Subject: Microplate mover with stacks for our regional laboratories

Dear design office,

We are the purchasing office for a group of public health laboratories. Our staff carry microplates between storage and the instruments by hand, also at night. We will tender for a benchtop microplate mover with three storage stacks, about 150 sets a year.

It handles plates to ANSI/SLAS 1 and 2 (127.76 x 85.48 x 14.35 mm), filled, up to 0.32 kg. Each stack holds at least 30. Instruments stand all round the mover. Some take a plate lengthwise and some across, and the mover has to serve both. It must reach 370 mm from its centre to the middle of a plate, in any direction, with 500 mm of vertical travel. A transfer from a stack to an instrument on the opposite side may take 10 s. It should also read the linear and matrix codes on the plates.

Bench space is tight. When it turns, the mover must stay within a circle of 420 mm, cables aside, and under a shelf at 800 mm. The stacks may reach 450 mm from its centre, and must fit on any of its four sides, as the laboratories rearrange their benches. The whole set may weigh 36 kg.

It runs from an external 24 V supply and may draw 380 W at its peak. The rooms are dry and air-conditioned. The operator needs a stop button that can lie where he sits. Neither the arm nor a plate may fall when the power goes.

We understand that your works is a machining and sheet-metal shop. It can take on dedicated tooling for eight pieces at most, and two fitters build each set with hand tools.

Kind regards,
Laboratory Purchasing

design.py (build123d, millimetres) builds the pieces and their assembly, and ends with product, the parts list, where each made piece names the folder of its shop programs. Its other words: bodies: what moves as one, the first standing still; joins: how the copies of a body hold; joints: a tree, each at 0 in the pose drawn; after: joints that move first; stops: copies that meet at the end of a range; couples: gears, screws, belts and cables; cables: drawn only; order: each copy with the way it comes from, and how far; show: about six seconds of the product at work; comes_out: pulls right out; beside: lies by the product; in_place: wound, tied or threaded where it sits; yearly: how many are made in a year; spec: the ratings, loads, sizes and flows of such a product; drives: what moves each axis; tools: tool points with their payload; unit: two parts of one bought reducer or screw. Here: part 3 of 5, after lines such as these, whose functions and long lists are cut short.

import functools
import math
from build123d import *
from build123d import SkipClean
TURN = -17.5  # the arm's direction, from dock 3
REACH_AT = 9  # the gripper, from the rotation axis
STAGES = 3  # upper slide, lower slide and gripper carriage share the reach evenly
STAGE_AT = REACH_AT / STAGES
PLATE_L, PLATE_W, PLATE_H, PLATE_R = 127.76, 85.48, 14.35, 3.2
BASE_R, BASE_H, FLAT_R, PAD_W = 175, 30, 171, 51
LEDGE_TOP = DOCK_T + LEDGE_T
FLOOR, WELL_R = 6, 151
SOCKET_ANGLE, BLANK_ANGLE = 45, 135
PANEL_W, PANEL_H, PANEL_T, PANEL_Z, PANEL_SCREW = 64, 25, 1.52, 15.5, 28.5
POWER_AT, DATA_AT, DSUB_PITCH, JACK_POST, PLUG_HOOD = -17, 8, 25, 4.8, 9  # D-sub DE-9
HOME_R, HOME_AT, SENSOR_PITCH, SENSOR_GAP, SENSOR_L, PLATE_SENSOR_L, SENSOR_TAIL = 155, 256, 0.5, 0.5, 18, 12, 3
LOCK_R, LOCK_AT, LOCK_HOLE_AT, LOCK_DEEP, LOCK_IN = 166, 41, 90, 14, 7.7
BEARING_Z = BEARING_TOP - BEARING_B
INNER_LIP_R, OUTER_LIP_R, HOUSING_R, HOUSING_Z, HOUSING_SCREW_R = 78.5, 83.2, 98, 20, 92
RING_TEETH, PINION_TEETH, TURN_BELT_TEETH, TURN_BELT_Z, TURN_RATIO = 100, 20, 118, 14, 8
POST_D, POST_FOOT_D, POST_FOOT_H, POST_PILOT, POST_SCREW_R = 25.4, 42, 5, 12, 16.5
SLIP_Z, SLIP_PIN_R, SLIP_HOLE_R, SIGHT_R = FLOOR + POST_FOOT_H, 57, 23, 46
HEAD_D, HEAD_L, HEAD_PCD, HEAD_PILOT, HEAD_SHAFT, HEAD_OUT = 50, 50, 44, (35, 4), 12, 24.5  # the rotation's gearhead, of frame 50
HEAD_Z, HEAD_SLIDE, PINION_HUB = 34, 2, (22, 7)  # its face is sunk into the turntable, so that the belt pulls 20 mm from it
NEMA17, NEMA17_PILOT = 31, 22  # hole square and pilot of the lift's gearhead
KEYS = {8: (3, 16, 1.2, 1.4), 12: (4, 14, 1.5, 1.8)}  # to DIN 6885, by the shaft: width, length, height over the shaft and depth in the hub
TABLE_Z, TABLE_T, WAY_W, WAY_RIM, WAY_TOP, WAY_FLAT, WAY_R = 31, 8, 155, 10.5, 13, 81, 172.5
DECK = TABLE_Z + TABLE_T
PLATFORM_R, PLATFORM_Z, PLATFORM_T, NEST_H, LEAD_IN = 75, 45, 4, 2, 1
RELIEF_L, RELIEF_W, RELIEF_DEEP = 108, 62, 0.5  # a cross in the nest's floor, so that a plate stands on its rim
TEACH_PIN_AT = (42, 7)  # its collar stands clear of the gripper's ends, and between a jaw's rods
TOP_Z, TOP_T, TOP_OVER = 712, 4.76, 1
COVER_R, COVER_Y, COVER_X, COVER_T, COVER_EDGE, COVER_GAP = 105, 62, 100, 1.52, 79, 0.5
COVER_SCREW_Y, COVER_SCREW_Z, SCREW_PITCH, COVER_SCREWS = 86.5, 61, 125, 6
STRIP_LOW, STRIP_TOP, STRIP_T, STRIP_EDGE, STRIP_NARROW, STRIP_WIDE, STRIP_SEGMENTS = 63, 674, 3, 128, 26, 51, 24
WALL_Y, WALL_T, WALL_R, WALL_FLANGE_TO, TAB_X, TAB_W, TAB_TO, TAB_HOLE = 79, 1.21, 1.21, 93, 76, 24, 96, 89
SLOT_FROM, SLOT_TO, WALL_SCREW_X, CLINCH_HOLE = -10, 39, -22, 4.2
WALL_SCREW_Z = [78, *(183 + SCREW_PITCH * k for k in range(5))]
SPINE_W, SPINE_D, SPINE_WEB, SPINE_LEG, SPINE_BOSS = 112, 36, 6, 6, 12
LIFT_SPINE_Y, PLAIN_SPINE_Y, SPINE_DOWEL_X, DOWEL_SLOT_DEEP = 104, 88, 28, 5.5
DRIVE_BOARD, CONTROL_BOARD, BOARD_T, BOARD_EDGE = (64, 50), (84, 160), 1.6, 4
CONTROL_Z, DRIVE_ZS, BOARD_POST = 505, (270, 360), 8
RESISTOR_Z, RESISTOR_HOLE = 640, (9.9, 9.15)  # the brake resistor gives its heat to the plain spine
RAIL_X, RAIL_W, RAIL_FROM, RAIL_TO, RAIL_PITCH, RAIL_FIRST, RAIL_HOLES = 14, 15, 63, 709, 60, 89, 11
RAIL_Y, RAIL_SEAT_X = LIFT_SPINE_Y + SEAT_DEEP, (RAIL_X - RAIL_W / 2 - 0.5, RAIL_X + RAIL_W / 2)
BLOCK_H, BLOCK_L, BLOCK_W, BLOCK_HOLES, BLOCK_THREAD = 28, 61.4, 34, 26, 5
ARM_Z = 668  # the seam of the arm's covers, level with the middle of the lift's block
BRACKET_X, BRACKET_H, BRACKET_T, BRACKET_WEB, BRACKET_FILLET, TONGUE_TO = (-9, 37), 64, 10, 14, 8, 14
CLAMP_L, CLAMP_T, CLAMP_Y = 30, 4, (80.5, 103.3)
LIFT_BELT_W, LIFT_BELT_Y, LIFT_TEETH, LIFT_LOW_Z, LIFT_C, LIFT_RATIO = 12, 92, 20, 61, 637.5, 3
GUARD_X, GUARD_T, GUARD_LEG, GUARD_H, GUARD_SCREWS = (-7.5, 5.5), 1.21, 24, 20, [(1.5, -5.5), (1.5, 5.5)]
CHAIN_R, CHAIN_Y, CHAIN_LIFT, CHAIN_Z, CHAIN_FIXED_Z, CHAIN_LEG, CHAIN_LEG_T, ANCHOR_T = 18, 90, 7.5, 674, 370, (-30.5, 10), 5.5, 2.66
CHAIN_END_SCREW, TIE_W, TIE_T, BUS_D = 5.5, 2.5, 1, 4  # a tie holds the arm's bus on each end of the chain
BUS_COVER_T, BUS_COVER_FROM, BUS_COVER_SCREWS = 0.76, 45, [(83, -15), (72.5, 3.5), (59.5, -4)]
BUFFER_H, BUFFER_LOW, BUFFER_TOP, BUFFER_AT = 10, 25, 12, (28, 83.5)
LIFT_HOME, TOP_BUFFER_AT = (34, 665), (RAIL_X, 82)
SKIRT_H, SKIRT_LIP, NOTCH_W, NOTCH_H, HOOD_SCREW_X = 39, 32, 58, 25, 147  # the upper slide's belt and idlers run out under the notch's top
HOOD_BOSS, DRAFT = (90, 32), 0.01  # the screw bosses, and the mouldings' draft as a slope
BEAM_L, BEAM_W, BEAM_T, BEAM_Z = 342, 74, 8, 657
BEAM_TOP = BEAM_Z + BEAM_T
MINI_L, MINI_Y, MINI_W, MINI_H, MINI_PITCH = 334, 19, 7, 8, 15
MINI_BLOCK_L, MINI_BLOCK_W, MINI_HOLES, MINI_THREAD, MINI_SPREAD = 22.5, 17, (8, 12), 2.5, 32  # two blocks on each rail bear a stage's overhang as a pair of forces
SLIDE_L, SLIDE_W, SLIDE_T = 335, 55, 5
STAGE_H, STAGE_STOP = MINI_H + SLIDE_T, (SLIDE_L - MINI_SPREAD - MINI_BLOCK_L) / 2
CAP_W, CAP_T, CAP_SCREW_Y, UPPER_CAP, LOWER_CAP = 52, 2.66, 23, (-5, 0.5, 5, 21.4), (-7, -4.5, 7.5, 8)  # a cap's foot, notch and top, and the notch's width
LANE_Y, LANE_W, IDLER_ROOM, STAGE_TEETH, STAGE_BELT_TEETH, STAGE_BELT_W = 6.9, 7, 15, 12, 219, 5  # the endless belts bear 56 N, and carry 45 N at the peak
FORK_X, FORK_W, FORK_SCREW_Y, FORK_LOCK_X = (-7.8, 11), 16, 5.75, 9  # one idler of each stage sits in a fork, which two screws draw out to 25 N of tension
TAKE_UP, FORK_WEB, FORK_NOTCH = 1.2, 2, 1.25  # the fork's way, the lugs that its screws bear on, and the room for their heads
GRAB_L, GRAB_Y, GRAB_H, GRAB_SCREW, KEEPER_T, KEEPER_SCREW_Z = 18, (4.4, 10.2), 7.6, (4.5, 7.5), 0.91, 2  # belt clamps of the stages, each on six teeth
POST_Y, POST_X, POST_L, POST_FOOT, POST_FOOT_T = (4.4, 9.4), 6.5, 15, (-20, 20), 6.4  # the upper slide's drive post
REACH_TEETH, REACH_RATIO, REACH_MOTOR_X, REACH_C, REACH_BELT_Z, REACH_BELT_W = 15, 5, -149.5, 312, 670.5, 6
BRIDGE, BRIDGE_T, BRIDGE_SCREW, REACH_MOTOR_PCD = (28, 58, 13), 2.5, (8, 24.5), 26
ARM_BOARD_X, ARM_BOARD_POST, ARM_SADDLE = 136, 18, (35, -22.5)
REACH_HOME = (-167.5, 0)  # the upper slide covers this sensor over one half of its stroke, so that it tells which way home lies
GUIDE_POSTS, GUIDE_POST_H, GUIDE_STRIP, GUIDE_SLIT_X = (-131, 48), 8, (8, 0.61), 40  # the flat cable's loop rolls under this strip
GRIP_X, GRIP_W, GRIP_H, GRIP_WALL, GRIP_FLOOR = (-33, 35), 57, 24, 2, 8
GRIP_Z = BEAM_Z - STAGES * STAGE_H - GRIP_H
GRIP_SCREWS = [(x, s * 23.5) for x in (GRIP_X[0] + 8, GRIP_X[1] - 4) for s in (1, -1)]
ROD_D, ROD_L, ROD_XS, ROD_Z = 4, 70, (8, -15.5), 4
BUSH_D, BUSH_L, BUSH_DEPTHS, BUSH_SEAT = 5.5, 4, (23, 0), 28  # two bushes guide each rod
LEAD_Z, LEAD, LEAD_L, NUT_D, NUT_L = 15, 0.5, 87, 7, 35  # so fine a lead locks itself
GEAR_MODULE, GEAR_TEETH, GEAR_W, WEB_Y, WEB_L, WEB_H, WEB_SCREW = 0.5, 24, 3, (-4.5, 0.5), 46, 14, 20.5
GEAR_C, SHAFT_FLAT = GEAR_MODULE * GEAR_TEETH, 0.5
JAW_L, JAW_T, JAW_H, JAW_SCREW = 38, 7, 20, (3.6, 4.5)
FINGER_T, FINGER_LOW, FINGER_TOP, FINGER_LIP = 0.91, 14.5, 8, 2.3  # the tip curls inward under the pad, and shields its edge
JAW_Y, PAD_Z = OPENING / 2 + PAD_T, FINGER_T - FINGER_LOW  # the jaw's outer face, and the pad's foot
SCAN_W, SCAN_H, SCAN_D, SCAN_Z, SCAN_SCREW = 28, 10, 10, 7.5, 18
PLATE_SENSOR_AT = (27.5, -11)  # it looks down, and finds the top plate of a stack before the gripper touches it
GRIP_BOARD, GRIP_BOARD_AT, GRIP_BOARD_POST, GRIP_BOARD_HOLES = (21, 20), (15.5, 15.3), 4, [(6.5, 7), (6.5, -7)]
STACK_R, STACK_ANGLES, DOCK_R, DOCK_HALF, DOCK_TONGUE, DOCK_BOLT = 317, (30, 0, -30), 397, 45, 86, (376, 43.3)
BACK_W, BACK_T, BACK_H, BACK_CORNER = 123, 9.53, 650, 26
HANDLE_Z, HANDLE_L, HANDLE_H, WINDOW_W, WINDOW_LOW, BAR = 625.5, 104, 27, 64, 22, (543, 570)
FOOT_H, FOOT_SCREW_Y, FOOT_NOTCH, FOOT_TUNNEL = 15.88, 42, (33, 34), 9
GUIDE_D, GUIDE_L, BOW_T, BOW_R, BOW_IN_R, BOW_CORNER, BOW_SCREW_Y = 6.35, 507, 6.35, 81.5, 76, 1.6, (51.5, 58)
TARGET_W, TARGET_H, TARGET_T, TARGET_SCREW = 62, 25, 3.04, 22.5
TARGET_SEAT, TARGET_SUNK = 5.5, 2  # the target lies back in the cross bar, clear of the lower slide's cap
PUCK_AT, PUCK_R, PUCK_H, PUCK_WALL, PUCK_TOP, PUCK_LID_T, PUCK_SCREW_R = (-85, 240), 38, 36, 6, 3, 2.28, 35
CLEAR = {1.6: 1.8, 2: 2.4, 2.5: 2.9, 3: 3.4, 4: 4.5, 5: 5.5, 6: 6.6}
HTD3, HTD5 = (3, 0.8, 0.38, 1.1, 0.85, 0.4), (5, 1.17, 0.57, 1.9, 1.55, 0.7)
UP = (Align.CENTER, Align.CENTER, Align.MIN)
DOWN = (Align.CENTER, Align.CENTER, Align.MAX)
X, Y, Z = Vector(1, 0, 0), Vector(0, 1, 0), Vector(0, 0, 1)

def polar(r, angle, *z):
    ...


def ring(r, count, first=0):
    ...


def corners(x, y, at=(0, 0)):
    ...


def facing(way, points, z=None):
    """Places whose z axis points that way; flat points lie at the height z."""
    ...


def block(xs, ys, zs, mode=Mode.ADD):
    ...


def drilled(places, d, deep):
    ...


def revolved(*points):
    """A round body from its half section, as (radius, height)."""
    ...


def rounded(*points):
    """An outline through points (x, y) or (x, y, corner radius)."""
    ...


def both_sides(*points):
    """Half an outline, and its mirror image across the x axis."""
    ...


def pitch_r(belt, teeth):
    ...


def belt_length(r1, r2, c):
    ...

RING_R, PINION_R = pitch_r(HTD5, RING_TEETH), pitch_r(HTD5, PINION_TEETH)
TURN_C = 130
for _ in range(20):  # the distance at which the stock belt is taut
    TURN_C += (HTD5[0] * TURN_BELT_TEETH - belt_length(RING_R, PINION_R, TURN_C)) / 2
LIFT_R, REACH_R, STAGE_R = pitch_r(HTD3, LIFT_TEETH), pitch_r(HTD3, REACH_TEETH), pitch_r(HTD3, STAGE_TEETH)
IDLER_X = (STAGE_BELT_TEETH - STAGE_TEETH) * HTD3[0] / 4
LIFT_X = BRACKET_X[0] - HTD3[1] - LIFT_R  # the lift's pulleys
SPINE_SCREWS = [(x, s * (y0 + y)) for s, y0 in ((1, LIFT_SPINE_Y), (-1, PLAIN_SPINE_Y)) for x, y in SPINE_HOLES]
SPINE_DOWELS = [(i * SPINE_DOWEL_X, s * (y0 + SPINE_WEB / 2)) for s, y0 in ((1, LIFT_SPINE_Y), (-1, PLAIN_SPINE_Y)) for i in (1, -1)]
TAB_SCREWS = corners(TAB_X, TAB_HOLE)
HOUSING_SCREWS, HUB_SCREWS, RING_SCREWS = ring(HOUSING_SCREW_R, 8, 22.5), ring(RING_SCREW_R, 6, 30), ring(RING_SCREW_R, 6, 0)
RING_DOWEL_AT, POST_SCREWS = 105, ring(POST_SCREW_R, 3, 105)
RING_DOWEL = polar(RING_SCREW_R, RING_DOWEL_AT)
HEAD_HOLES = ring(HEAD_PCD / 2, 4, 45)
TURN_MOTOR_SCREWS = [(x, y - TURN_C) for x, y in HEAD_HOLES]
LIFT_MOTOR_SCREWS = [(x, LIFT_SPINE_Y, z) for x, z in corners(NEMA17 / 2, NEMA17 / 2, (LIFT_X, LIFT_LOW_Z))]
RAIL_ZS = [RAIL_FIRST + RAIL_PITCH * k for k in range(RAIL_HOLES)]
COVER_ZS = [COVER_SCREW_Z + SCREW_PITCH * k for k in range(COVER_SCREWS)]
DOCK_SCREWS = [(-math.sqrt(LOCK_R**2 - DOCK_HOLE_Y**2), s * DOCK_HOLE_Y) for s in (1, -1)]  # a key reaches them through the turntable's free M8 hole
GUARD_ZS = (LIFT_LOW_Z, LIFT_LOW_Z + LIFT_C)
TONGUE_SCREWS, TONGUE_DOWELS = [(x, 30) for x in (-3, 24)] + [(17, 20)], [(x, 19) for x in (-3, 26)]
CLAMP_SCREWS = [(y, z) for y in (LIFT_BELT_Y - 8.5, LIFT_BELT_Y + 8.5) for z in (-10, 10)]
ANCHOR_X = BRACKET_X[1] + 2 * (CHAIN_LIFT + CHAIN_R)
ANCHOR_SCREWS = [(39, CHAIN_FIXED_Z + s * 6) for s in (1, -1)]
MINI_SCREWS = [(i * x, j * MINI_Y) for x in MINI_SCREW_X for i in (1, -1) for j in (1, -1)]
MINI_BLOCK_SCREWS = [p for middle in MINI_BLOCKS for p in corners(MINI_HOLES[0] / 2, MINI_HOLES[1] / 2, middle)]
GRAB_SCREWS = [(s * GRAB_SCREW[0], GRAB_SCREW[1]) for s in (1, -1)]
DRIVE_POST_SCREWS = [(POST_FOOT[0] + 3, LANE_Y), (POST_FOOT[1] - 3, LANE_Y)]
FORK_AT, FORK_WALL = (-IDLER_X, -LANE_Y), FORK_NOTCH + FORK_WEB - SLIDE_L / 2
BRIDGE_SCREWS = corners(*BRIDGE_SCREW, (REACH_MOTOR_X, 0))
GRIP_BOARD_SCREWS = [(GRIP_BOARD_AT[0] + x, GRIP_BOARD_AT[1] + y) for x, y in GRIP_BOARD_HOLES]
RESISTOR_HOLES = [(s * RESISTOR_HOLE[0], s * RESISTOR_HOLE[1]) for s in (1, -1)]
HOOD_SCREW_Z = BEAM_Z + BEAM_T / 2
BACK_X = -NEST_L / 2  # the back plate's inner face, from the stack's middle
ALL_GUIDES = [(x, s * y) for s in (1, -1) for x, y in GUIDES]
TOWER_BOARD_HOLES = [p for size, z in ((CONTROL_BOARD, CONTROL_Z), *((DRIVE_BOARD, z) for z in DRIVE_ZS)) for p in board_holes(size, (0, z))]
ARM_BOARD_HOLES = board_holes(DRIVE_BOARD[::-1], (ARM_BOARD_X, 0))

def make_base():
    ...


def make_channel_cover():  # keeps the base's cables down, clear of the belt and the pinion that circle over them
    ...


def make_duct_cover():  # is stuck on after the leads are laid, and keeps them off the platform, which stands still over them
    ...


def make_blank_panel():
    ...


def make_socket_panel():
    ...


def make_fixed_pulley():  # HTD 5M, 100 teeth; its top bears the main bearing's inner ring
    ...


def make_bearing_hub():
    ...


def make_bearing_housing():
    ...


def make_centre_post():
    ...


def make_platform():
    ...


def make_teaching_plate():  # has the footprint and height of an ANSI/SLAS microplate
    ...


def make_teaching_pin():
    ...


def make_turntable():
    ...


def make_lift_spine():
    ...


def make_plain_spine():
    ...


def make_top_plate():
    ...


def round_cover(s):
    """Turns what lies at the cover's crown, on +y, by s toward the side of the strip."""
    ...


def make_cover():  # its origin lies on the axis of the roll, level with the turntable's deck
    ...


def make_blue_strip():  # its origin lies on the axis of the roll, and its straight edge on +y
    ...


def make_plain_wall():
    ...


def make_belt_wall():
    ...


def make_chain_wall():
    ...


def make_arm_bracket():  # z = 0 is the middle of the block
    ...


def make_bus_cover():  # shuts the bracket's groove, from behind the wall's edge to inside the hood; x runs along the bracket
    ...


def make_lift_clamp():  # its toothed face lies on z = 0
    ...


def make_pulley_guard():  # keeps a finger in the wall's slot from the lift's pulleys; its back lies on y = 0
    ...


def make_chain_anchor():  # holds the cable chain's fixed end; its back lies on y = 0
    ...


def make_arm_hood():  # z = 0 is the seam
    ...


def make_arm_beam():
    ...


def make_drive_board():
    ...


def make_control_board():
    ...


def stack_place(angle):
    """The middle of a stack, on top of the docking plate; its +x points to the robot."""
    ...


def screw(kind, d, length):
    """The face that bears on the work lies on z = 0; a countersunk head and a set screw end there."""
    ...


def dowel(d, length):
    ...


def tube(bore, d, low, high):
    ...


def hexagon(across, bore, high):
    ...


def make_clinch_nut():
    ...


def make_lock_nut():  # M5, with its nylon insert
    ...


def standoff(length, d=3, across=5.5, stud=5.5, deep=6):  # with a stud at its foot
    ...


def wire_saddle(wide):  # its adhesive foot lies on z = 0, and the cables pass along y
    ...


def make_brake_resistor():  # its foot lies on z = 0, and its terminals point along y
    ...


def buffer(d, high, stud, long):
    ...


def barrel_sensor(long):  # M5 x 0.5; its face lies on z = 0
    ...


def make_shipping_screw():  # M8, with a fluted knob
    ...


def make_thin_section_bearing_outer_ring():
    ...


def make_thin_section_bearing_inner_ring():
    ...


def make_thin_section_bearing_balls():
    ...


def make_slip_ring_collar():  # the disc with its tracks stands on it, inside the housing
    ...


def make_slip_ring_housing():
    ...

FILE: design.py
def belt_point(r1, r2, c, s, h):
    """The point that lies s along a belt, clockwise from the top of the first pulley, and h outside its pitch line."""
    a = math.asin((r1 - r2) / c)
    run, wrap, s = c * math.cos(a), r2 * (math.pi - 2 * a), s % belt_length(r1, r2, c)
    if s < run:
        return (r1 + h) * math.sin(a) + s * math.cos(a), (r1 + h) * math.cos(a) - s * math.sin(a)
    if s < run + wrap:
        t = math.pi / 2 - a - (s - run) / r2
        return c + (r2 + h) * math.cos(t), (r2 + h) * math.sin(t)
    s -= run + wrap
    if s < run:
        return c + (r2 + h) * math.sin(a) - s * math.cos(a), -(r2 + h) * math.cos(a) - s * math.sin(a)
    t = a - math.pi / 2 - (s - run) / r1
    return (r1 + h) * math.cos(t), (r1 + h) * math.sin(t)


def toothed_belt(kind, r1, r2, c, wide, first):
    """Round a pulley at the origin and one at x = c; its first tooth lies so far along."""
    pitch, back, land, deep, root, tip = kind
    tooth = ((-root, -land), (-tip, -land - deep), (tip, -land - deep), (root, -land))
    inside = [belt_point(r1, r2, c, first + k * pitch + u, h) for k in range(round(belt_length(r1, r2, c) / pitch)) for u, h in tooth]
    top1, top2 = belt_point(r1, r2, c, 0, back), belt_point(r1, r2, c, math.sqrt(c * c - (r1 - r2) ** 2), back)
    with BuildPart() as belt:
        with BuildLine(Plane.XY.offset(-wide / 2)) as outside:
            Line(top1, top2)
            ThreePointArc(top2, (c + r2 + back, 0), (top2[0], -top2[1]))
            Line((top2[0], -top2[1]), (top1[0], -top1[1]))
            ThreePointArc((top1[0], -top1[1]), (-r1 - back, 0), top1)
        extrude(Face(outside.wire(), [Wire.make_polygon([(x, y, -wide / 2) for x, y in inside])]), amount=wide, dir=Z)
    return belt.part


def meshed(r1, r2, c, first, second):
    """The angle at which a pulley of such a belt has a groove."""
    a = math.asin((r1 - r2) / c)
    return math.degrees(math.pi / 2 - a - ((first - c * math.cos(a)) / r2 if second else first / r1))


def pulley(kind, teeth, face, flange, bore, hub=(0, 0), keyed=False, rim=1):
    """A flanged pulley with a groove on +x; z = 0 is the middle of its teeth, and a hub with a set screw lies below."""
    pitch, back, land, deep, root, tip = kind
    r, half = pitch_r(kind, teeth) - land, face / 2
    with BuildPart() as wheel:
        with BuildSketch():
            Circle(r)
            with PolarLocations(r - deep - 0.15 + root + 1, teeth):
                SlotCenterToCenter(2, 2 * root + 0.05, mode=Mode.SUBTRACT)
        extrude(amount=half, both=True)
        with Locations((0, 0, half + rim / 2), (0, 0, -half - rim / 2)):
            Cylinder(flange / 2, rim)
        if hub[0]:
            with Locations((0, 0, -half - rim)):
                Cylinder(hub[0] / 2, hub[1], align=DOWN)
            drilled(facing(X, [(hub[0] / 2, 0, -half - rim - hub[1] / 2)]), 3, hub[0] / 2)
        Cylinder(bore / 2, 60, mode=Mode.SUBTRACT)
        if keyed:
            key, _, _, keyway = KEYS[bore]
            block((-bore / 2 - keyway, 0), (-key / 2 - 0.01, key / 2 + 0.01), (-30, 30), Mode.SUBTRACT)
    return wheel.part


def on_pin(wheel, room):
    """A wheel for a 3 mm pin; its bearings' inner rings stand out and keep it off the sides of its room."""
    with BuildPart() as idler:
        add(wheel)
        add(tube(3.04, 4.4, 0.05 - room / 2, room / 2 - 0.05))
    return idler.part


def idler_sleeve(bore, d, low, half):
    """The fixed part of a ball-bearing idler: it reaches from its seat to just past the wheel."""
    return revolved((bore / 2, low), (d / 2 + 1, low), (d / 2 + 1, -half - 0.25), (d / 2 - 0.03, -half - 0.25), (d / 2 - 0.03, half + 0.25), (d / 2 + 1, half + 0.25), (d / 2 + 1, half + 1.25), (bore / 2, half + 1.25))


def rail_section(wide, waist, high, play):
    w, n = wide / 2 + play, waist / 2 + play
    return rounded(*[(y, x) for x, y in both_sides((-play, w), (high * 0.45, w), (high * 0.58, n), (high * 0.68, n), (high * 0.8, w), (high + play, w))])


def rail(section, start, end, holes, hole, head, sink):
    with BuildPart() as bar:
        extrude(Plane.YZ.offset(start) * rail_section(*section, 0), amount=end - start, dir=X)
        drilled(facing(Z, [(x, 0) for x in holes], section[2]), hole, section[2])
        drilled(facing(Z, [(x, 0) for x in holes], section[2]), head, sink)
    return bar.part


def guide_block(section, long, steel, wide, low, high, holes, d, deep):
    with BuildPart() as part:
        block((-steel / 2, steel / 2), (-wide / 2, wide / 2), (low, high))
        block((-long / 2, long / 2), (0.25 - wide / 2, wide / 2 - 0.25), (low, high - 0.3))  # end caps and wipers
        extrude(Plane.YZ * rail_section(*section, 0.03), amount=long, both=True, mode=Mode.SUBTRACT)
        drilled(facing(Z, corners(holes[0] / 2, holes[1] / 2), high), d, deep)
    return part.part


def make_lift_rail():
    return rail((RAIL_W, 11, 15), RAIL_FROM - ARM_Z, RAIL_TO - ARM_Z, [z - ARM_Z for z in RAIL_ZS], 4.5, 7.5, 5.3)


def make_lift_block():
    return guide_block((RAIL_W, 11, 15), BLOCK_L, 39.4, BLOCK_W, 4.3, BLOCK_H, (BLOCK_HOLES, BLOCK_HOLES), 4, BLOCK_THREAD)


def make_mini_rail():
    return rail((MINI_W, 5.8, 4.8), -MINI_L / 2, MINI_L / 2, [MINI_PITCH * (k - 10.5) for k in range(22)], 2.4, 4.2, 2.3)


def make_mini_block():
    return guide_block((MINI_W, 5.8, 4.8), MINI_BLOCK_L, 13.5, MINI_BLOCK_W, 1.5, MINI_H, MINI_HOLES, 2, MINI_THREAD)


SERVO_L, GEARBOX_L, GEARBOX_W, BRAKE_L, ENCODER_L = 70, 45, 42, 22, 14  # 40 mm frame


def make_servo_stator():  # the flange lies on z = 0
    with BuildPart() as case:
        with BuildSketch():
            Rectangle(40, 40)
            chamfer(vertices(), 6)
        extrude(amount=SERVO_L)
        with BuildSketch():
            RectangleRounded(GEARBOX_W, GEARBOX_W, 4)
        extrude(amount=5)
        add(revolved((0, 0), (4.03, 0), (4.03, 9), (10.5, 9), (10.5, SERVO_L - 9), (4.03, SERVO_L - 9), (4.03, SERVO_L), (0, SERVO_L)), mode=Mode.SUBTRACT)
    return case.part


def servo_rotor(tail):  # pinion, shaft, magnets, and the tail for brake and encoder
    return revolved((0, -35), (4.5, -35), (4.5, -24), (4, -24), (4, 9.1), (10, 9.1), (10, SERVO_L - 9.1), (4, SERVO_L - 9.1), (4, SERVO_L), (3, SERVO_L), (3, SERVO_L + tail), (0, SERVO_L + tail))


def make_encoder():
    with BuildPart() as case:
        add(revolved((3.3, 0), (16, 0), (16, ENCODER_L - 2), (14, ENCODER_L), (0, ENCODER_L), (0, ENCODER_L - 3), (3.3, ENCODER_L - 3)))
        block((12, 19), (-5, 5), (3, 9))  # its socket
    return case.part


def make_brake_coil():
    return revolved((3.3, 0), (19, 0), (19, BRAKE_L), (3.3, BRAKE_L), (3.3, 7.1), (16, 7.1), (16, 2.9), (3.3, 2.9))


def make_planetary_case():  # the output face lies on z = 0, and the motor's adapter on top
    pilot, long = HEAD_PILOT
    with BuildPart() as case:
        Cylinder(HEAD_D / 2, HEAD_L - 12, align=UP)
        Cylinder(pilot / 2, long, align=DOWN)
        with BuildSketch(Plane.XY.offset(HEAD_L)):
            RectangleRounded(GEARBOX_W, GEARBOX_W, 4)
        extrude(amount=-12)
        add(revolved((0, -long), (7.53, -long), (7.53, 12), (20, 12), (20, 31), (8, 31), (8, HEAD_L), (0, HEAD_L)), mode=Mode.SUBTRACT)
        drilled(facing(-Z, HEAD_HOLES, 0), 4, 8)
    return case.part


def make_bevel_case():  # its motor stands on the +x face
    with BuildPart() as case:
        with BuildSketch(Plane.YZ.offset(-GEARBOX_W / 2)):
            with Locations((0, GEARBOX_W / 2)):
                RectangleRounded(GEARBOX_W, GEARBOX_W, 1.5)
        extrude(amount=GEARBOX_L + GEARBOX_W / 2)
        add(tube(8.06, NEMA17_PILOT, -2, 0))
        add(revolved((0, 0), (4.03, 0), (4.03, 7), (17, 7), (17, 30), (0, 30)), mode=Mode.SUBTRACT)
        drilled(facing(X, [(GEARBOX_L, 0, GEARBOX_W / 2)]), 16, GEARBOX_L - 8)
        drilled(facing(-Z, corners(NEMA17 / 2, NEMA17 / 2), 0), 3, 7)
    return case.part


def with_flat(shaft, r, low, high):
    with BuildPart() as part:
        add(shaft)
        block((r - SHAFT_FLAT, r + 1), (-r, r), (low, high), Mode.SUBTRACT)
    return part.part


def with_key(shaft, r, low):  # the gearheads come with their keys fitted
    key, long, proud, _ = KEYS[2 * r]
    with BuildPart() as part:
        add(shaft)
        with BuildSketch(Plane.YZ):
            with Locations((0, low + long / 2)):
                SlotOverall(long, key, rotation=90)
        extrude(amount=-r - proud)
    return part.part


def make_planetary_output():
    r, shoulder = HEAD_SHAFT / 2, 18 - HEAD_OUT  # the pinion's hub stops here
    return with_key(revolved((0, -HEAD_OUT), (r - 0.5, -HEAD_OUT), (r, 0.5 - HEAD_OUT), (r, shoulder), (7.5, shoulder), (7.5, 12.1), (19, 12.1), (19, 30.9), (5.2, 30.9), (5.2, 14.5), (0, 14.5)), r, 2 - HEAD_OUT)


def make_bevel_output():
    return with_key(revolved((0, -25), (4, -25), (4, 7.1), (16, 7.1), (16, 15.8), (9, 15.8), (9, 12), (0, 12)), 4, -24)


FLAT_GEARBOX_L, FLAT_MOTOR_L, FLAT_SHAFT = 15, 15, 6


def make_flat_gearbox():  # the output face lies on z = 0
    bore = FLAT_SHAFT / 2 + 0.03
    with BuildPart() as case:
        add(revolved((bore, -2), (8, -2), (8, 0), (16, 0), (16, FLAT_GEARBOX_L), (4, FLAT_GEARBOX_L), (4, 12.5), (9.5, 12.5), (9.5, 4), (bore, 4)))
        drilled(facing(-Z, ring(REACH_MOTOR_PCD / 2, 4, 45), 0), 3, 4.5)
    return case.part


def make_flat_output():
    r = FLAT_SHAFT / 2
    return with_flat(revolved((0, -18), (r, -18), (r, 4.1), (9.2, 4.1), (9.2, 12.4), (2.6, 12.4), (2.6, 6), (0, 6)), r, -18, -8)


def make_flat_stator():
    return revolved((2.03, 0), (20, 0), (20, FLAT_MOTOR_L), (2.03, FLAT_MOTOR_L), (2.03, 12), (18.5, 12), (18.5, 8), (2.03, 8))


def make_flat_rotor():  # sun gear, shaft and the disc of magnets
    return revolved((0, -8.5), (2, -8.5), (2, 8.1), (18, 8.1), (18, 11.9), (2, 11.9), (2, FLAT_MOTOR_L + 3), (0, FLAT_MOTOR_L + 3))


def make_flat_encoder():
    return revolved((2.3, 0), (15, 0), (15, 5.5), (0, 5.5), (0, 3.5), (2.3, 3.5))


def make_grip_motor():  # its face lies on z = 0, the shaft points up
    with BuildPart() as case:
        block((-5, 5), (-6, 6), (-9, 0))
        with BuildSketch(Plane.XY.offset(-9)):
            Circle(6)
            Rectangle(10, 12, mode=Mode.INTERSECT)
        extrude(amount=-13)
        block((-5, 5), (-5.5, 5.5), (-25, -22))  # encoder
        Cylinder(2, 0.6, align=UP)
        add(revolved((0, -7), (3, -7), (3, -3), (1.52, -3), (1.52, 1), (0, 1)), mode=Mode.SUBTRACT)
        drilled(facing(Z, [(0, 4.5), (0, -4.5)], 0), 1.6, 2.5)
    return case.part


def make_grip_motor_shaft():
    return with_flat(revolved((0, -6.9), (2.8, -6.9), (2.8, -3.1), (1.5, -3.1), (1.5, 4.7), (1.2, 5), (0, 5)), 1.5, 1.8, 5)


def make_twin_screw():
    end, low = LEAD_L / 2, WEB_Y[0] - 0.1
    half = [(1, end - 5), (1, end), (1.97, end), (1.97, 6)]  # each end is tapped for a stop screw
    return with_flat(revolved((0, 5 - end), *[(r, -z) for r, z in half], (3.5, -6), (3.5, low), (2.5, low), (2.5, 5.7), (2.2, 6), *half[::-1], (0, end - 5)), 2.5, WEB_Y[1] + 0.1, 6)


def make_grip_nut():  # its outer end lies on z = 0
    return revolved((2.65, 0), (NUT_D / 2 - 0.3, 0), (NUT_D / 2, -0.3), (NUT_D / 2, -NUT_L), (2, -NUT_L), (2, 8 - NUT_L), (2.65, 8 - NUT_L))


def make_scanner():  # its flange lies on z = 0, and it looks up
    with BuildPart() as scanner:
        with BuildSketch():
            add(rounded((-24, -6.5, 1), (24, -6.5, 1), (21.5, 6, 1), (-21.5, 6, 1)))
        extrude(amount=1.5)
        with BuildSketch():
            RectangleRounded(SCAN_W, SCAN_H, 1.7)
        extrude(amount=0.5 - SCAN_D)
        with BuildSketch(Plane.XY.offset(1.5)):  # lens, and a lamp on each side
            Circle(3.8)
            with GridLocations(20, 1, 2, 1):
                Rectangle(7, 8)
        extrude(amount=-1, mode=Mode.SUBTRACT)
        drilled(facing(Z, [(s * SCAN_SCREW, 0) for s in (1, -1)], 1.5), CLEAR[2], 1.5)
    return scanner.part


def make_chain_end():  # its plate lies on z = 0, and the chain leaves its cuff toward +y
    with BuildPart() as end:
        block((-8.5, 8.5), (-5, 9), (0, 2))
        block((-8, 8), (3, 9), (0, 2 * CHAIN_LIFT - 0.8))
        block((-5.6, 5.6), (3, 9), (2, 2 * CHAIN_LIFT - 2), Mode.SUBTRACT)
        drilled(facing(Z, [(s * CHAIN_END_SCREW, -1) for s in (1, -1)], 2), CLEAR[2.5], 2)
        out, across = BUS_D / 2 + TIE_T + 0.1, (-1.1 - TIE_W / 2, TIE_W / 2 - 0.9)
        block((-out, out), across, (0, 2), Mode.SUBTRACT)  # the tie passes under a bridge
        block((-BUS_D / 2, BUS_D / 2), across, (TIE_T + 0.1, 2))
    return end.part


def make_cable_tie():  # round a chain end's bridge and the bus on it, with its tail cut off
    r, low = BUS_D / 2, TIE_T + 0.1
    with BuildPart() as tie:
        with BuildSketch(Plane.XZ):
            for grow, mode in ((TIE_T, Mode.ADD), (0, Mode.SUBTRACT)):
                with Locations((0, 2 + r)):
                    Circle(r + grow, mode=mode)
                    Rectangle(BUS_D + 2 * grow, 2 + r - low + grow, align=(Align.CENTER, Align.MAX), mode=mode)
        extrude(amount=TIE_W / 2, both=True)
        block((-2.5, 2.5), (-2.3, 2.3), (2 + BUS_D + 0.2, 2 + BUS_D + 3.8))  # its head
    return tie.part


def make_power_socket():  # the panel's face lies on z = 0
    return revolved((0, -10), (6, -10), (6, 0), (8, 0), (8, 3), (7, 3), (7, 11), (5, 11), (5, 2), (0, 2))


def dsub_shell():
    return rounded((-7, -4, 2), (7, -4, 2), (8.4, 4, 2), (-8.4, 4, 2))


def make_data_socket():  # D-sub DE-9; its flange lies under z = 0
    with BuildPart() as socket:
        with BuildSketch():
            RectangleRounded(30.8, 12.5, 1)
        extrude(amount=-3)
        block((-9.5, 9.5), (-5, 5), (-9, 0))
        extrude(dsub_shell(), amount=6)
        drilled(facing(Z, [(s * DSUB_PITCH / 2, 0) for s in (1, -1)], 0), 3, 3)
    return socket.part


def make_data_plug():  # low hood with a side outlet
    with BuildPart() as plug:
        with BuildSketch(Plane.XY.offset(PANEL_T + JACK_POST)):
            RectangleRounded(31, 14, 2)
            with GridLocations(DSUB_PITCH, 1, 2, 1):
                Circle(1.6, mode=Mode.SUBTRACT)
        extrude(amount=PLUG_HOOD)
        with BuildSketch(Plane.XY.offset(PANEL_T + JACK_POST)):
            offset(dsub_shell(), amount=0.6)
            offset(dsub_shell(), amount=0.03, mode=Mode.SUBTRACT)
        extrude(amount=0.3 - JACK_POST)
    return plug.part


def make_stop_button():
    with BuildPart() as button:
        with BuildSketch(Plane.XZ):
            add(rounded((0, -22), (8, -22), (8, 0), (11, 0), (11, 7), (15, 7, 1.5), (15, 19, 6), (0, 20)))
        revolve(axis=Axis.Z)
    return button.part


def make_start_button():
    with BuildPart() as button:
        Cylinder(8, 20, align=DOWN)
        Box(18, 18, 3, align=UP)
        Box(15, 15, 5, align=UP)
    return button.part


def make_puck_socket():
    return revolved((0, -13), (10, -13), (10, 0), (12, 0), (12, 2.5), (7.5, 2.5), (7.5, -7), (0, -7))


def make_puck_gland():
    return revolved((2.6, -8), (6, -8), (6, 0), (8.5, 0), (8.5, 5), (7, 5), (7, 14), (4.5, 18), (2.6, 18))


# ================================================================ where things lie
TOWER = Rot(0, 0, TURN)  # x along the arm, y toward the lift's half
TX, TY = Vector(polar(1, TURN, 0)), Vector(polar(1, TURN + 90, 0))
FLIP, HALF_TURN = Rot(180, 0, 0), Rot(0, 0, 180)


def frame(origin, x, z):
    return Location(Plane(origin, x_dir=x, z_dir=z))


def within(parent, places):
    return [parent * p for p in places]


def spin(angle):
    return Rot(0, 0, angle)


PANELS = [spin(a) * frame((FLAT_R, 0, PANEL_Z), Y, X) for a in (SOCKET_ANGLE, BLANK_ANGLE)]
SPINES = [TOWER * Pos(0, LIFT_SPINE_Y, DECK), TOWER * HALF_TURN * Pos(0, PLAIN_SPINE_Y, DECK)]
SIDES = [TOWER, TOWER * HALF_TURN]  # the lift's half, the plain half
WALLS = within(SIDES[0], [Pos(0, WALL_Y - WALL_T, DECK)]) + within(SIDES[1], [Pos(0, WALL_Y - WALL_T, DECK)])

TURN_BELT = TOWER * Pos(0, 0, TURN_BELT_Z) * spin(-90)
TURN_LOOP = (RING_R, PINION_R, TURN_C)
TURN_FIRST = RING_R * (math.pi / 2 - math.asin((RING_R - PINION_R) / TURN_C) - math.radians(90 - TURN)) % HTD5[0]
PINION = TURN_BELT * Pos(TURN_C, 0, 0) * spin(meshed(*TURN_LOOP, TURN_FIRST, True)) * FLIP
TURN_GEARBOX = TOWER * Pos(0, -TURN_C, HEAD_Z)
TURN_OUTPUT = TURN_GEARBOX * spin(meshed(*TURN_LOOP, TURN_FIRST, True) - 90)
TURN_MOTOR = TURN_GEARBOX * Pos(0, 0, HEAD_L)

LIFT_BELT = TOWER * frame((LIFT_X, LIFT_BELT_Y, LIFT_LOW_Z), Z, Y)
LIFT_LOOP, LIFT_FIRST = (LIFT_R, LIFT_R, LIFT_C), (ARM_Z - LIFT_LOW_Z) % HTD3[0]
LIFT_PULLEY = LIFT_BELT * spin(meshed(*LIFT_LOOP, LIFT_FIRST, False)) * FLIP
LIFT_IDLER = LIFT_BELT * Pos(LIFT_C, 0, 0) * spin(meshed(*LIFT_LOOP, LIFT_FIRST, True)) * FLIP
LIFT_GEARBOX = TOWER * frame((LIFT_X, LIFT_SPINE_Y + SPINE_WEB, LIFT_LOW_Z), Z, Y)
LIFT_OUTPUT = LIFT_GEARBOX * spin(meshed(*LIFT_LOOP, LIFT_FIRST, False))
LIFT_MOTOR = TOWER * Pos(LIFT_X, LIFT_SPINE_Y + SPINE_WEB + GEARBOX_W / 2, LIFT_LOW_Z + GEARBOX_L)
LIFT_GUIDE = TOWER * frame((RAIL_X, RAIL_Y, ARM_Z), Z, -Y)
CLAMP_FACE = BRACKET_X[0] - HTD3[1] - HTD3[2]
CHAIN_ENDS = [TOWER * frame((BRACKET_X[1], CHAIN_Y, CHAIN_Z), Y, X), TOWER * frame((ANCHOR_X, CHAIN_Y, CHAIN_FIXED_Z), -Y, -X)]
BUS_COVER = TOWER * frame((BRACKET_X[1], 0, ARM_Z), Y, X)
GUARDS = [TOWER * Pos(0, LIFT_SPINE_Y, z) for z in GUARD_ZS]
BOARD_Y = -PLAIN_SPINE_Y - SPINE_WEB
LOCK = TOWER * Pos(*polar(LOCK_R, LOCK_AT, DECK - LOCK_IN))
LIFT_SENSOR_Y, REACH_SENSOR_Z = CHAIN_Y + 9 + SENSOR_GAP, BEAM_Z - MINI_H + SENSOR_GAP  # they see the bracket's leg, and the upper slide's top
RESISTOR = TOWER * frame((0, BOARD_Y, RESISTOR_Z), X, -Y)
SENSOR_NUTS = within(TOWER, [Pos(*polar(HOME_R, HOME_AT, DECK)), frame((LIFT_HOME[0], LIFT_SPINE_Y + SPINE_WEB, LIFT_HOME[1]), X, Y), Pos(*REACH_HOME, BEAM_TOP),
                             Pos(REACH_AT, 0, GRIP_Z) * Pos(*PLATE_SENSOR_AT, GRIP_FLOOR)])
SADDLES = within(TOWER, [*[frame((28, LIFT_SPINE_Y + SPINE_WEB, z), X, Y) for z in (240, 540)], frame((ANCHOR_X - CHAIN_LIFT, WALL_Y, 230), X, Y),
                         *[Pos(s * ARM_SADDLE[0], ARM_SADDLE[1], BEAM_TOP) * spin(90) for s in (1, -1)]])
ARM_COVERS = TOWER * Pos(0, 0, ARM_Z)

REACH_BELT = TOWER * Pos(REACH_MOTOR_X, 0, REACH_BELT_Z)
REACH_LOOP, REACH_FIRST = (REACH_R, REACH_R, REACH_C), (POST_X + STAGE_AT - REACH_MOTOR_X) % HTD3[0]
REACH_PULLEY = REACH_BELT * spin(meshed(*REACH_LOOP, REACH_FIRST, False))
REACH_IDLER = REACH_BELT * Pos(REACH_C, 0, 0) * spin(meshed(*REACH_LOOP, REACH_FIRST, True))
REACH_GEARBOX = TOWER * Pos(REACH_MOTOR_X, 0, BEAM_TOP + BRIDGE[2])
REACH_MOTOR = REACH_GEARBOX * Pos(0, 0, FLAT_GEARBOX_L)
STAGE = [TOWER * Pos(k * STAGE_AT, 0, BEAM_Z - k * STAGE_H) for k in range(STAGES + 1)]  # the undersides of beam, upper slide, lower slide and carriage
STAGE_LOOP, STAGE_FIRST = (STAGE_R, STAGE_R, 2 * IDLER_X), (IDLER_X - STAGE_AT + HTD3[0] / 2) % HTD3[0]
STAGE_BELTS = [STAGE[k] * frame((-IDLER_X, s * LANE_Y, SLIDE_T / 2), X, -Y) for k, s in ((1, -1), (2, 1))]
STAGE_IDLERS = [b * Pos(x, 0, 0) * spin(meshed(*STAGE_LOOP, STAGE_FIRST, x)) for b in STAGE_BELTS for x in (0, 2 * IDLER_X)]
STAGE_CLAMPS = [STAGE[0] * FLIP, STAGE[1] * Rot(0, 180, 0), STAGE[2] * Pos(0, 0, SLIDE_T) * HALF_TURN, STAGE[3] * Pos(0, 0, SLIDE_T)]
KEEPERS = [c * frame((0, GRAB_Y[0], KEEPER_SCREW_Z), X, -Y) for c in STAGE_CLAMPS]
SLIDE_PLACES = [STAGE[1], STAGE[2] * HALF_TURN]
FORKS = [s * Pos(*FORK_AT, SLIDE_T / 2) for s in SLIDE_PLACES]
ROLLER = STAGE[2] * frame((-IDLER_X, 0, SLIDE_T / 2), X, -Y)
GUIDE_Z = BEAM_TOP + GUIDE_POST_H
CAPS = [STAGE[k] * spin(a) * frame((SLIDE_L / 2, 0, 0), Y, X) for k in (1, 2) for a in (0, 180)]

GRIPPER = TOWER * Pos(REACH_AT, 0, GRIP_Z)
LEAD_AXIS = GRIPPER * frame((0, 0, LEAD_Z), X, Y)
GRIP_MOTOR = LEAD_AXIS * Pos(GEAR_C, 0, WEB_Y[1] - 1.5)
JAWS = [GRIPPER * spin(a) * Pos(0, JAW_Y, 0) for a in (0, 180)]
JAW_RODS = [p for j in JAWS for p in within(j, facing(-Y, [(x, 0, ROD_Z) for x in ROD_XS]))]
ROD_BUSHES = [GRIPPER * spin(a) * p for a in (0, 180) for deep in BUSH_DEPTHS for p in facing(-Y, [(x, GRIP_W / 2 - deep, ROD_Z) for x in ROD_XS])]
SCANNER = GRIPPER * frame((GRIP_X[0], 0, SCAN_Z), -Y, -X)
GRIP_BOARD_Z = GRIP_FLOOR + GRIP_BOARD_POST

JACK_POSTS = [PANELS[0] * Pos(DATA_AT + s * DSUB_PITCH / 2, 0, PANEL_T) for s in (1, -1)]
STACKS = [stack_place(a) for a in STACK_ANGLES]
BACKS = [s * frame((BACK_X, 0, 0), -Y, -X) for s in STACKS]
BOW_Z = FOOT_H + GUIDE_L + BOW_T / 2
PUCK = Pos(*PUCK_AT, PUCK_LID_T) * spin(180)
PLATFORM_TOP = PLATFORM_Z + PLATFORM_T

# name: kind, thread, length, places
SCREWS = {
    "Post screw": ("ISO10642", 4, 10, facing(-Z, POST_SCREWS, 0)),
    "Collar set screw": ("ISO4026", 3, 6, facing(X, [(POST_D / 2 - 0.02 + 6, 0, SLIP_Z + 27)])),
    "Panel screw": ("ISO7380", 3, 6, [p * Pos(s * PANEL_SCREW, 0, PANEL_T) for p in PANELS for s in (1, -1)]),
    "Plug screw": ("ISO7380", 3, 12, [p * Pos(0, 0, JACK_POST + PLUG_HOOD) for p in JACK_POSTS]),
    "Housing screw": ("ISO4762", 4, 14, within(TOWER, facing(-Z, HOUSING_SCREWS, HOUSING_Z + 4))),
    "Hub screw": ("ISO4762", 4, 20, facing(-Z, HUB_SCREWS, FLOOR + 5)),
    "Pulley screw": ("ISO10642", 5, 16, facing(-Z, RING_SCREWS, 0)),
    "Platform screw": ("ISO10642", 4, 12, facing(Z, [(0, 0)], PLATFORM_TOP - RELIEF_DEEP)),
    "Rotation drive screw": ("ISO4762", 4, 10, within(TOWER, facing(-Z, TURN_MOTOR_SCREWS, TABLE_Z))),
    "Pulley set screw": ("ISO4026", 3, 4, [p * frame((r + 4, 0, z), Z, X) for p, r, z in ((PINION, HEAD_SHAFT / 2, -10), (LIFT_PULLEY, 4, -11.5), (REACH_PULLEY, FLAT_SHAFT / 2 - SHAFT_FLAT, -7.5))]),
    "Spine foot screw": ("ISO10642", 5, 20, within(TOWER, facing(-Z, SPINE_SCREWS, TABLE_Z))),
    "Spine head screw": ("ISO10642", 5, 16, within(TOWER, facing(Z, SPINE_SCREWS, TOP_Z + TOP_T))),
    "Lift rail screw": ("ISO4762", 4, 16, [LIFT_GUIDE * Pos(z - ARM_Z, 0, 9.7) for z in RAIL_ZS]),
    "Lift drive screw": ("ISO10642", 3, 12, within(TOWER, facing(-Y, LIFT_MOTOR_SCREWS))),
    "Lift idler screw": ("ISO7380", 5, 35, [LIFT_IDLER * Pos(0, 0, 9.25)]),
    "Guard screw": ("ISO7380", 3, 6, [p for g in GUARDS for p in within(g, facing(-Y, [(x, -GUARD_T, z) for x, z in GUARD_SCREWS]))]),
    "Bracket screw": ("ISO4762", 4, 10, [LIFT_GUIDE * Pos(*p, BLOCK_H + BRACKET_T - 4) for p in corners(BLOCK_HOLES / 2, BLOCK_HOLES / 2)]),
    "Lift clamp screw": ("ISO4762", 2.5, 10, within(TOWER, facing(-X, [(CLAMP_FACE - CLAMP_T, y, ARM_Z + z) for y, z in CLAMP_SCREWS]))),
    "Chain end screw": ("ISO7380", 2.5, 6, [p * Pos(s * CHAIN_END_SCREW, -1, 2) for p in CHAIN_ENDS for s in (1, -1)]),
    "Bus cover screw": ("low head screw", 2, 4, within(BUS_COVER, facing(Z, BUS_COVER_SCREWS, BUS_COVER_T))),
    "Anchor screw": ("ISO7380", 3, 8, within(TOWER, facing(-Y, [(x, LIFT_SPINE_Y - ANCHOR_T, z) for x, z in ANCHOR_SCREWS]))),

    "Tower board screw": ("ISO7380", 3, 6, within(TOWER, facing(-Y, [(x, BOARD_Y - BOARD_POST - BOARD_T, z) for x, z in TOWER_BOARD_HOLES]))),
    "Resistor screw": ("ISO7380", 3, 8, within(RESISTOR, facing(Z, RESISTOR_HOLES, 2))),
    "Wall foot screw": ("ISO7380", 3, 8, within(TOWER, facing(Z, TAB_SCREWS, DECK + WALL_T))),
    "Wall head screw": ("ISO10642", 3, 8, within(TOWER, facing(Z, TAB_SCREWS, TOP_Z + TOP_T))),
    "Wall screw": ("ISO7380", 3, 6, within(TOWER, facing(-Y, [(WALL_SCREW_X, WALL_Y - WALL_T, z) for z in WALL_SCREW_Z]))),
    "Cover screw": ("ISO7380", 3, 6, [side * p for side in SIDES for s in (1, -1) for p in facing(X * s, [(s * COVER_X, COVER_SCREW_Y, z) for z in COVER_ZS])]),
    "Tongue screw": ("ISO4762", 4, 12, within(TOWER, facing(Z, TONGUE_SCREWS, ARM_Z + BRACKET_WEB / 2 - 4))),
    "Mini rail screw": ("ISO4762", 2, 6, [p for k in range(STAGES) for p in within(STAGE[k], facing(-Z, MINI_SCREWS, -2.5))]),
    "Slide block screw": ("low head screw", 2, 7, [p for k in (1, 2) for p in within(STAGE[k], facing(-Z, MINI_BLOCK_SCREWS, 0))]),
    "Carriage block screw": ("low head screw", 2, 6, within(STAGE[3], facing(-Z, MINI_BLOCK_SCREWS, 1.2))),
    "Stage clamp screw": ("low head screw", 2, 8, [p for c in STAGE_CLAMPS for p in within(c, facing(-Z, GRAB_SCREWS, -SLIDE_T))]),
    "Keeper screw": ("countersunk screw", 1.6, 4, [k * Pos(0, 0, KEEPER_T) for k in KEEPERS]),
    "Tension screw": ("low head screw", 2, 6, [p for s in SLIDE_PLACES for p in within(s, facing(-X, [(FORK_WALL - FORK_WEB, j * FORK_SCREW_Y - LANE_Y, SLIDE_T / 2) for j in (1, -1)]))]),
    "Fork set screw": ("ISO4026", 3, 6, [fork * p for fork in FORKS for p in facing(-Y, [(FORK_LOCK_X, -FORK_W / 2 - 6, 0)])]),
    "Drive post screw": ("low head screw", 2, 10, within(STAGE[1], facing(Z, DRIVE_POST_SCREWS, SLIDE_T + POST_FOOT_T))),
    "Cable guide screw": ("ISO7380", 3, 5, within(TOWER, facing(Z, [(x, 0) for x in GUIDE_POSTS], GUIDE_Z + GUIDE_STRIP[1]))),
    "Cap screw": ("ISO10642", 2, 6, [c * Pos(s * CAP_SCREW_Y, SLIDE_T / 2, CAP_T) for c in CAPS for s in (1, -1)]),
    "Reach motor screw": ("ISO10642", 3, 6, within(REACH_GEARBOX, facing(-Z, ring(REACH_MOTOR_PCD / 2, 4, 45), -BRIDGE_T))),
    "Bridge screw": ("ISO4762", 3, 20, within(TOWER, facing(Z, BRIDGE_SCREWS, BEAM_TOP + BRIDGE[2]))),
    "Reach idler screw": ("ISO7380", 3, 16, [REACH_IDLER * Pos(0, 0, 5.75)]),
    "Arm board screw": ("ISO7380", 3, 6, within(TOWER, facing(Z, ARM_BOARD_HOLES, BEAM_TOP + ARM_BOARD_POST + BOARD_T))),
    "Hood screw": ("TAPPING", 3.5, 32, within(TOWER, facing(-Z, corners(*HOOD_BOSS), BEAM_Z))),
    "Skirt screw": ("ISO7380", 3, 10, [side * p for side in SIDES for p in facing(Y, [(s * HOOD_SCREW_X, BEAM_W / 2 + 4.5, HOOD_SCREW_Z) for s in (1, -1)])]),
    "Gripper screw": ("ISO4762", 2.5, 25, within(GRIPPER, facing(-Z, GRIP_SCREWS, 3))),
    "Web screw": ("ISO4762", 2, 10, within(GRIPPER, facing(-Z, [(s * WEB_SCREW, sum(WEB_Y) / 2) for s in (1, -1)], 2.5))),
    "Grip motor screw": ("ISO10642", 1.6, 3, [GRIP_MOTOR * Pos(0, s * 4.5, 1.5) for s in (1, -1)]),
    "Jaw stop screw": ("wafer head screw", 2, 4, [LEAD_AXIS * turn * Pos(0, 0, LEAD_L / 2) for turn in (Pos(), FLIP)]),
    "Scanner screw": ("ISO4762", 2, 5, [SCANNER * Pos(s * SCAN_SCREW, 0, 1.5) for s in (1, -1)]),
    "Gripper board screw": ("low head screw", 2, 4, within(GRIPPER, facing(Z, GRIP_BOARD_SCREWS, GRIP_BOARD_Z + BOARD_T))),
    "Finger screw": ("low head screw", 2, 6, [p for j in JAWS for p in within(j, facing(Y, [(s * JAW_SCREW[0], FINGER_T, JAW_SCREW[1]) for s in (1, -1)]))]),
    "Dock screw": ("ISO4762", 6, 12, facing(Z, DOCK_SCREWS, LEDGE_TOP)),
    "Rod foot screw": ("ISO4762", 3, 20, [p for s in STACKS for p in within(s, facing(-Z, ALL_GUIDES, 3.5))]),
    "Rod head screw": ("ISO7380", 3, 12, [p for s in STACKS for p in within(s, facing(Z, ALL_GUIDES, BOW_Z + BOW_T / 2))]),
    "Back screw": ("ISO4762", 5, 12, [b * Pos(k * FOOT_SCREW_Y, FOOT_H / 2, BACK_T - 5) for b in BACKS for k in (-1, 0, 1)]),
    "Bow screw": ("ISO4762", 2.5, 12, [b * Pos(s * x, BOW_Z, BACK_T - 2.5) for b in BACKS for s in (1, -1) for x in BOW_SCREW_Y]),
    "Target screw": ("ISO7380", 3, 5, [b * Pos(s * TARGET_SCREW, sum(BAR) / 2, BACK_T - TARGET_SUNK) for b in BACKS for s in (1, -1)]),
    "Puck screw": ("ISO10642", 2, 6, within(PUCK, facing(-Z, ring(PUCK_SCREW_R, 4, 45), -PUCK_LID_T))),
}

# name: diameter, length, places
DOWELS = {
    "Pulley dowel": (4, 12, facing(-Z, [RING_DOWEL], 12.5)),
    "Platform dowel": (3, 8, facing(Z, [(8.5, 0)], PLATFORM_Z - 6)),
    "Slip ring pin": (4, 14, within(TOWER, facing(Z, [(-SLIP_PIN_R, 0)], TABLE_Z + WAY_TOP - 14))),
    "Spine dowel": (3, 12, within(TOWER, facing(-Z, SPINE_DOWELS, DECK + 7))),
    "Tongue dowel": (3, 14, within(TOWER, facing(Z, TONGUE_DOWELS, BEAM_Z + 0.5))),
    "Idler pin": (3, 32, [s * p for s in SLIDE_PLACES for p in facing(-Y, [(IDLER_X, 8, SLIDE_T / 2)])]),
    "Fork pin": (3, 14, [fork * p for fork in FORKS for p in facing(-Y, [(0, 7, 0)])]),
}
CLINCH_NUTS = [side * p for side in SIDES for s in (1, -1) for p in facing(-X * s, [(s * (COVER_X - COVER_T - WALL_T), COVER_SCREW_Y, z) for z in COVER_ZS]) + facing(-Z, [(s * TAB_X, TAB_HOLE)], TOP_Z - WALL_T)]


def screws(name):
    return [p * screw(*SCREWS[name][:3]) for p in SCREWS[name][3]]


def dowels(name):
    pin = dowel(*DOWELS[name][:2])
    return [p * pin for p in DOWELS[name][2]]


def at(places, piece):
    return [p * piece for p in places]


if __name__ == "__main__":
    assembly = Compound(children=[
        Pos() * make_base(),  # Base-1
        spin(SOCKET_ANGLE) * Pos(0, 0, FLOOR) * make_channel_cover(),  # Channel cover-1
        PANELS[0] * make_socket_panel(),  # Socket panel-1
        PANELS[1] * make_blank_panel(),  # Blank panel-1
        PANELS[0] * Pos(POWER_AT, 0, PANEL_T) * make_power_socket(),  # Power socket-1
        PANELS[0] * Pos(POWER_AT, 0, -3) * tube(12, 15, 0, 3),  # Socket nut-1
        PANELS[0] * Pos(DATA_AT, 0, 0) * make_data_socket(),  # Data socket-1
        *at(JACK_POSTS, standoff(JACK_POST, 3, 4.75, 4.5, 3.8)),  # Jack post
        PANELS[0] * Pos(DATA_AT, 0, 0) * make_data_plug(),  # Data plug-1
        Pos(*polar(HOME_R + 1, 270, BASE_H - 3)) * Cylinder(3, 3, align=UP),  # Home magnet-1
        Pos(0, 0, FLOOR) * make_centre_post(),  # Centre post-1
        Pos(0, 0, SLIP_Z) * make_slip_ring_collar(),  # Slip ring collar-1
        TOWER * HALF_TURN * Pos(0, 0, SLIP_Z) * make_slip_ring_housing(),  # Slip ring housing-1
        Pos(0, 0, FLOOR) * make_fixed_pulley(),  # Fixed pulley-1
        Pos(0, 0, BEARING_Z) * make_bearing_hub(),  # Bearing hub-1
        Pos(0, 0, BEARING_Z) * make_thin_section_bearing_inner_ring(),  # Main bearing inner ring-1
        TOWER * Pos(0, 0, BEARING_Z) * make_thin_section_bearing_balls(),  # Main bearing balls-1
        TOWER * Pos(0, 0, BEARING_Z) * make_thin_section_bearing_outer_ring(),  # Main bearing outer ring-1
        TOWER * Pos(0, 0, HOUSING_Z) * make_bearing_housing(),  # Bearing housing-1
        Pos(0, 0, PLATFORM_Z) * make_platform(),  # Platform-1
        Pos(0, 0, PLATFORM_TOP) * make_teaching_plate(),  # Teaching plate-1
        Pos(*TEACH_PIN_AT, PLATFORM_TOP + PLATE_H) * make_teaching_pin(),  # Teaching pin-1
        TOWER * Pos(0, 0, TABLE_Z) * make_turntable(),  # Turntable-1
        TOWER * Pos(0, 0, TABLE_Z + WAY_TOP) * make_duct_cover(),  # Duct cover-1
        LOCK * make_shipping_screw(),  # Shipping screw-1
        TURN_BELT * toothed_belt(HTD5, *TURN_LOOP, 9, TURN_FIRST),  # Rotation belt-1
        PINION * pulley(HTD5, PINION_TEETH, 11, 36, HEAD_SHAFT, PINION_HUB, keyed=True),  # Rotation pinion-1
        TURN_GEARBOX * make_planetary_case(),  # Rotation gearbox-1
        TURN_OUTPUT * make_planetary_output(),  # Rotation gearbox output-1
        TURN_MOTOR * make_servo_stator(),  # Rotation stator-1
        TURN_MOTOR * servo_rotor(10),  # Rotation rotor-1
        TURN_MOTOR * Pos(0, 0, SERVO_L) * make_encoder(),  # Rotation encoder-1
        TOWER * Pos(*polar(HOME_R, HOME_AT, TABLE_Z)) * barrel_sensor(SENSOR_L),  # Magnet sensor-1
        *at([TOWER * frame((LIFT_HOME[0], LIFT_SENSOR_Y, LIFT_HOME[1]), X, Y), TOWER * Pos(*REACH_HOME, REACH_SENSOR_Z)], barrel_sensor(SENSOR_L)),  # Home sensor
        *at(SENSOR_NUTS, hexagon(8, 5, 2.5)),  # Sensor nut
        *at(SADDLES, wire_saddle(24)),  # Wire saddle
        TOWER * frame((0, BOARD_Y, 177), X, -Y) * wire_saddle(36),  # Wide saddle-1
        RESISTOR * make_brake_resistor(),  # Brake resistor-1
        SPINES[0] * make_lift_spine(),  # Lift spine-1
        SPINES[1] * make_plain_spine(),  # Plain spine-1
        TOWER * Pos(0, 0, TOP_Z) * make_top_plate(),  # Top plate-1
        WALLS[1] * make_plain_wall(),  # Plain wall-1
        WALLS[0] * make_belt_wall(),  # Belt wall-1
        WALLS[0] * make_chain_wall(),  # Chain wall-1
        *at(CLINCH_NUTS, make_clinch_nut()),  # Clinch nut
        *at(within(TOWER, facing(-Y, [(WALL_SCREW_X, LIFT_SPINE_Y, z) for z in WALL_SCREW_Z])), standoff(LIFT_SPINE_Y - WALL_Y)),  # Wall standoff
        *at([s * Pos(0, COVER_Y, DECK) for s in SIDES], make_cover()),  # Cover
        *at([s * Pos(0, COVER_Y, STRIP_LOW) * round_cover(STRIP_EDGE) for s in SIDES], make_blue_strip()),  # Blue strip
        *at(within(TOWER, facing(-Y, [(x, BOARD_Y, z) for x, z in TOWER_BOARD_HOLES])), standoff(BOARD_POST)),  # Board standoff
        TOWER * frame((0, BOARD_Y - BOARD_POST, CONTROL_Z), X, -Y) * make_control_board(),  # Control board-1
        *at([*(TOWER * frame((0, BOARD_Y - BOARD_POST, z), X, -Y) for z in DRIVE_ZS), TOWER * Pos(ARM_BOARD_X, 0, BEAM_TOP + ARM_BOARD_POST) * spin(90)], make_drive_board()),  # Drive board
        LIFT_GUIDE * make_lift_rail(),  # Lift rail-1
        LIFT_GUIDE * make_lift_block(),  # Lift block-1
        LIFT_GEARBOX * make_bevel_case(),  # Lift gearbox-1
        LIFT_OUTPUT * make_bevel_output(),  # Lift gearbox output-1
        LIFT_MOTOR * make_servo_stator(),  # Lift stator-1
        LIFT_MOTOR * servo_rotor(BRAKE_L + 10),  # Lift rotor-1
        LIFT_MOTOR * Pos(0, 0, SERVO_L) * make_brake_coil(),  # Lift brake-1
        LIFT_MOTOR * Pos(0, 0, SERVO_L) * tube(6, 31, 3, 7),  # Lift brake disc-1
        LIFT_MOTOR * Pos(0, 0, SERVO_L + BRAKE_L) * make_encoder(),  # Lift encoder-1
        LIFT_PULLEY * pulley(HTD3, LIFT_TEETH, 14, 21.8, 8, (16, 7), keyed=True),  # Lift pulley-1
        LIFT_IDLER * pulley(HTD3, LIFT_TEETH, 13.8, 21.8, 10),  # Lift idler-1
        LIFT_IDLER * idler_sleeve(5.1, 10, LIFT_BELT_Y - LIFT_SPINE_Y, 8),  # Lift idler sleeve-1
        TOWER * frame((LIFT_X, LIFT_SPINE_Y + SPINE_WEB, LIFT_LOW_Z + LIFT_C), X, Y) * tube(5.3, 10, 0, 1),  # Idler washer-1
        TOWER * frame((LIFT_X, LIFT_SPINE_Y + SPINE_WEB + 1, LIFT_LOW_Z + LIFT_C), X, Y) * make_lock_nut(),  # Idler nut-1
        LIFT_BELT * toothed_belt(HTD3, *LIFT_LOOP, LIFT_BELT_W, LIFT_FIRST),  # Lift belt-1
        *at(GUARDS, make_pulley_guard()),  # Pulley guard
        TOWER * Pos(*BUFFER_AT, DECK) * standoff(BUFFER_LOW - BUFFER_H, 4, 7, 6, 8),  # Buffer standoff-1
        TOWER * Pos(*TOP_BUFFER_AT, TOP_Z) * tube(4.3, 10, BUFFER_H - BUFFER_TOP, 0),  # Buffer spacer-1
        *at([TOWER * Pos(*BUFFER_AT, DECK + BUFFER_LOW - BUFFER_H), TOWER * Pos(*TOP_BUFFER_AT, TOP_Z - BUFFER_TOP + BUFFER_H) * FLIP], buffer(10, BUFFER_H, 4, 6)),  # Lift buffer
        TOWER * Pos(0, 0, ARM_Z) * make_arm_bracket(),  # Arm bracket-1
        TOWER * frame((CLAMP_FACE, LIFT_BELT_Y, ARM_Z), -Z, X) * make_lift_clamp(),  # Lift clamp-1
        TOWER * Pos(0, LIFT_SPINE_Y, CHAIN_FIXED_Z) * make_chain_anchor(),  # Chain anchor-1
        *at(CHAIN_ENDS, make_chain_end()),  # Chain end
        *at([p * Pos(0, -1, 0) for p in CHAIN_ENDS], make_cable_tie()),  # Cable tie
        BUS_COVER * make_bus_cover(),  # Bus cover-1
        STAGE[0] * make_arm_beam(),  # Arm beam-1
        ARM_COVERS * make_arm_hood(),  # Arm hood-1
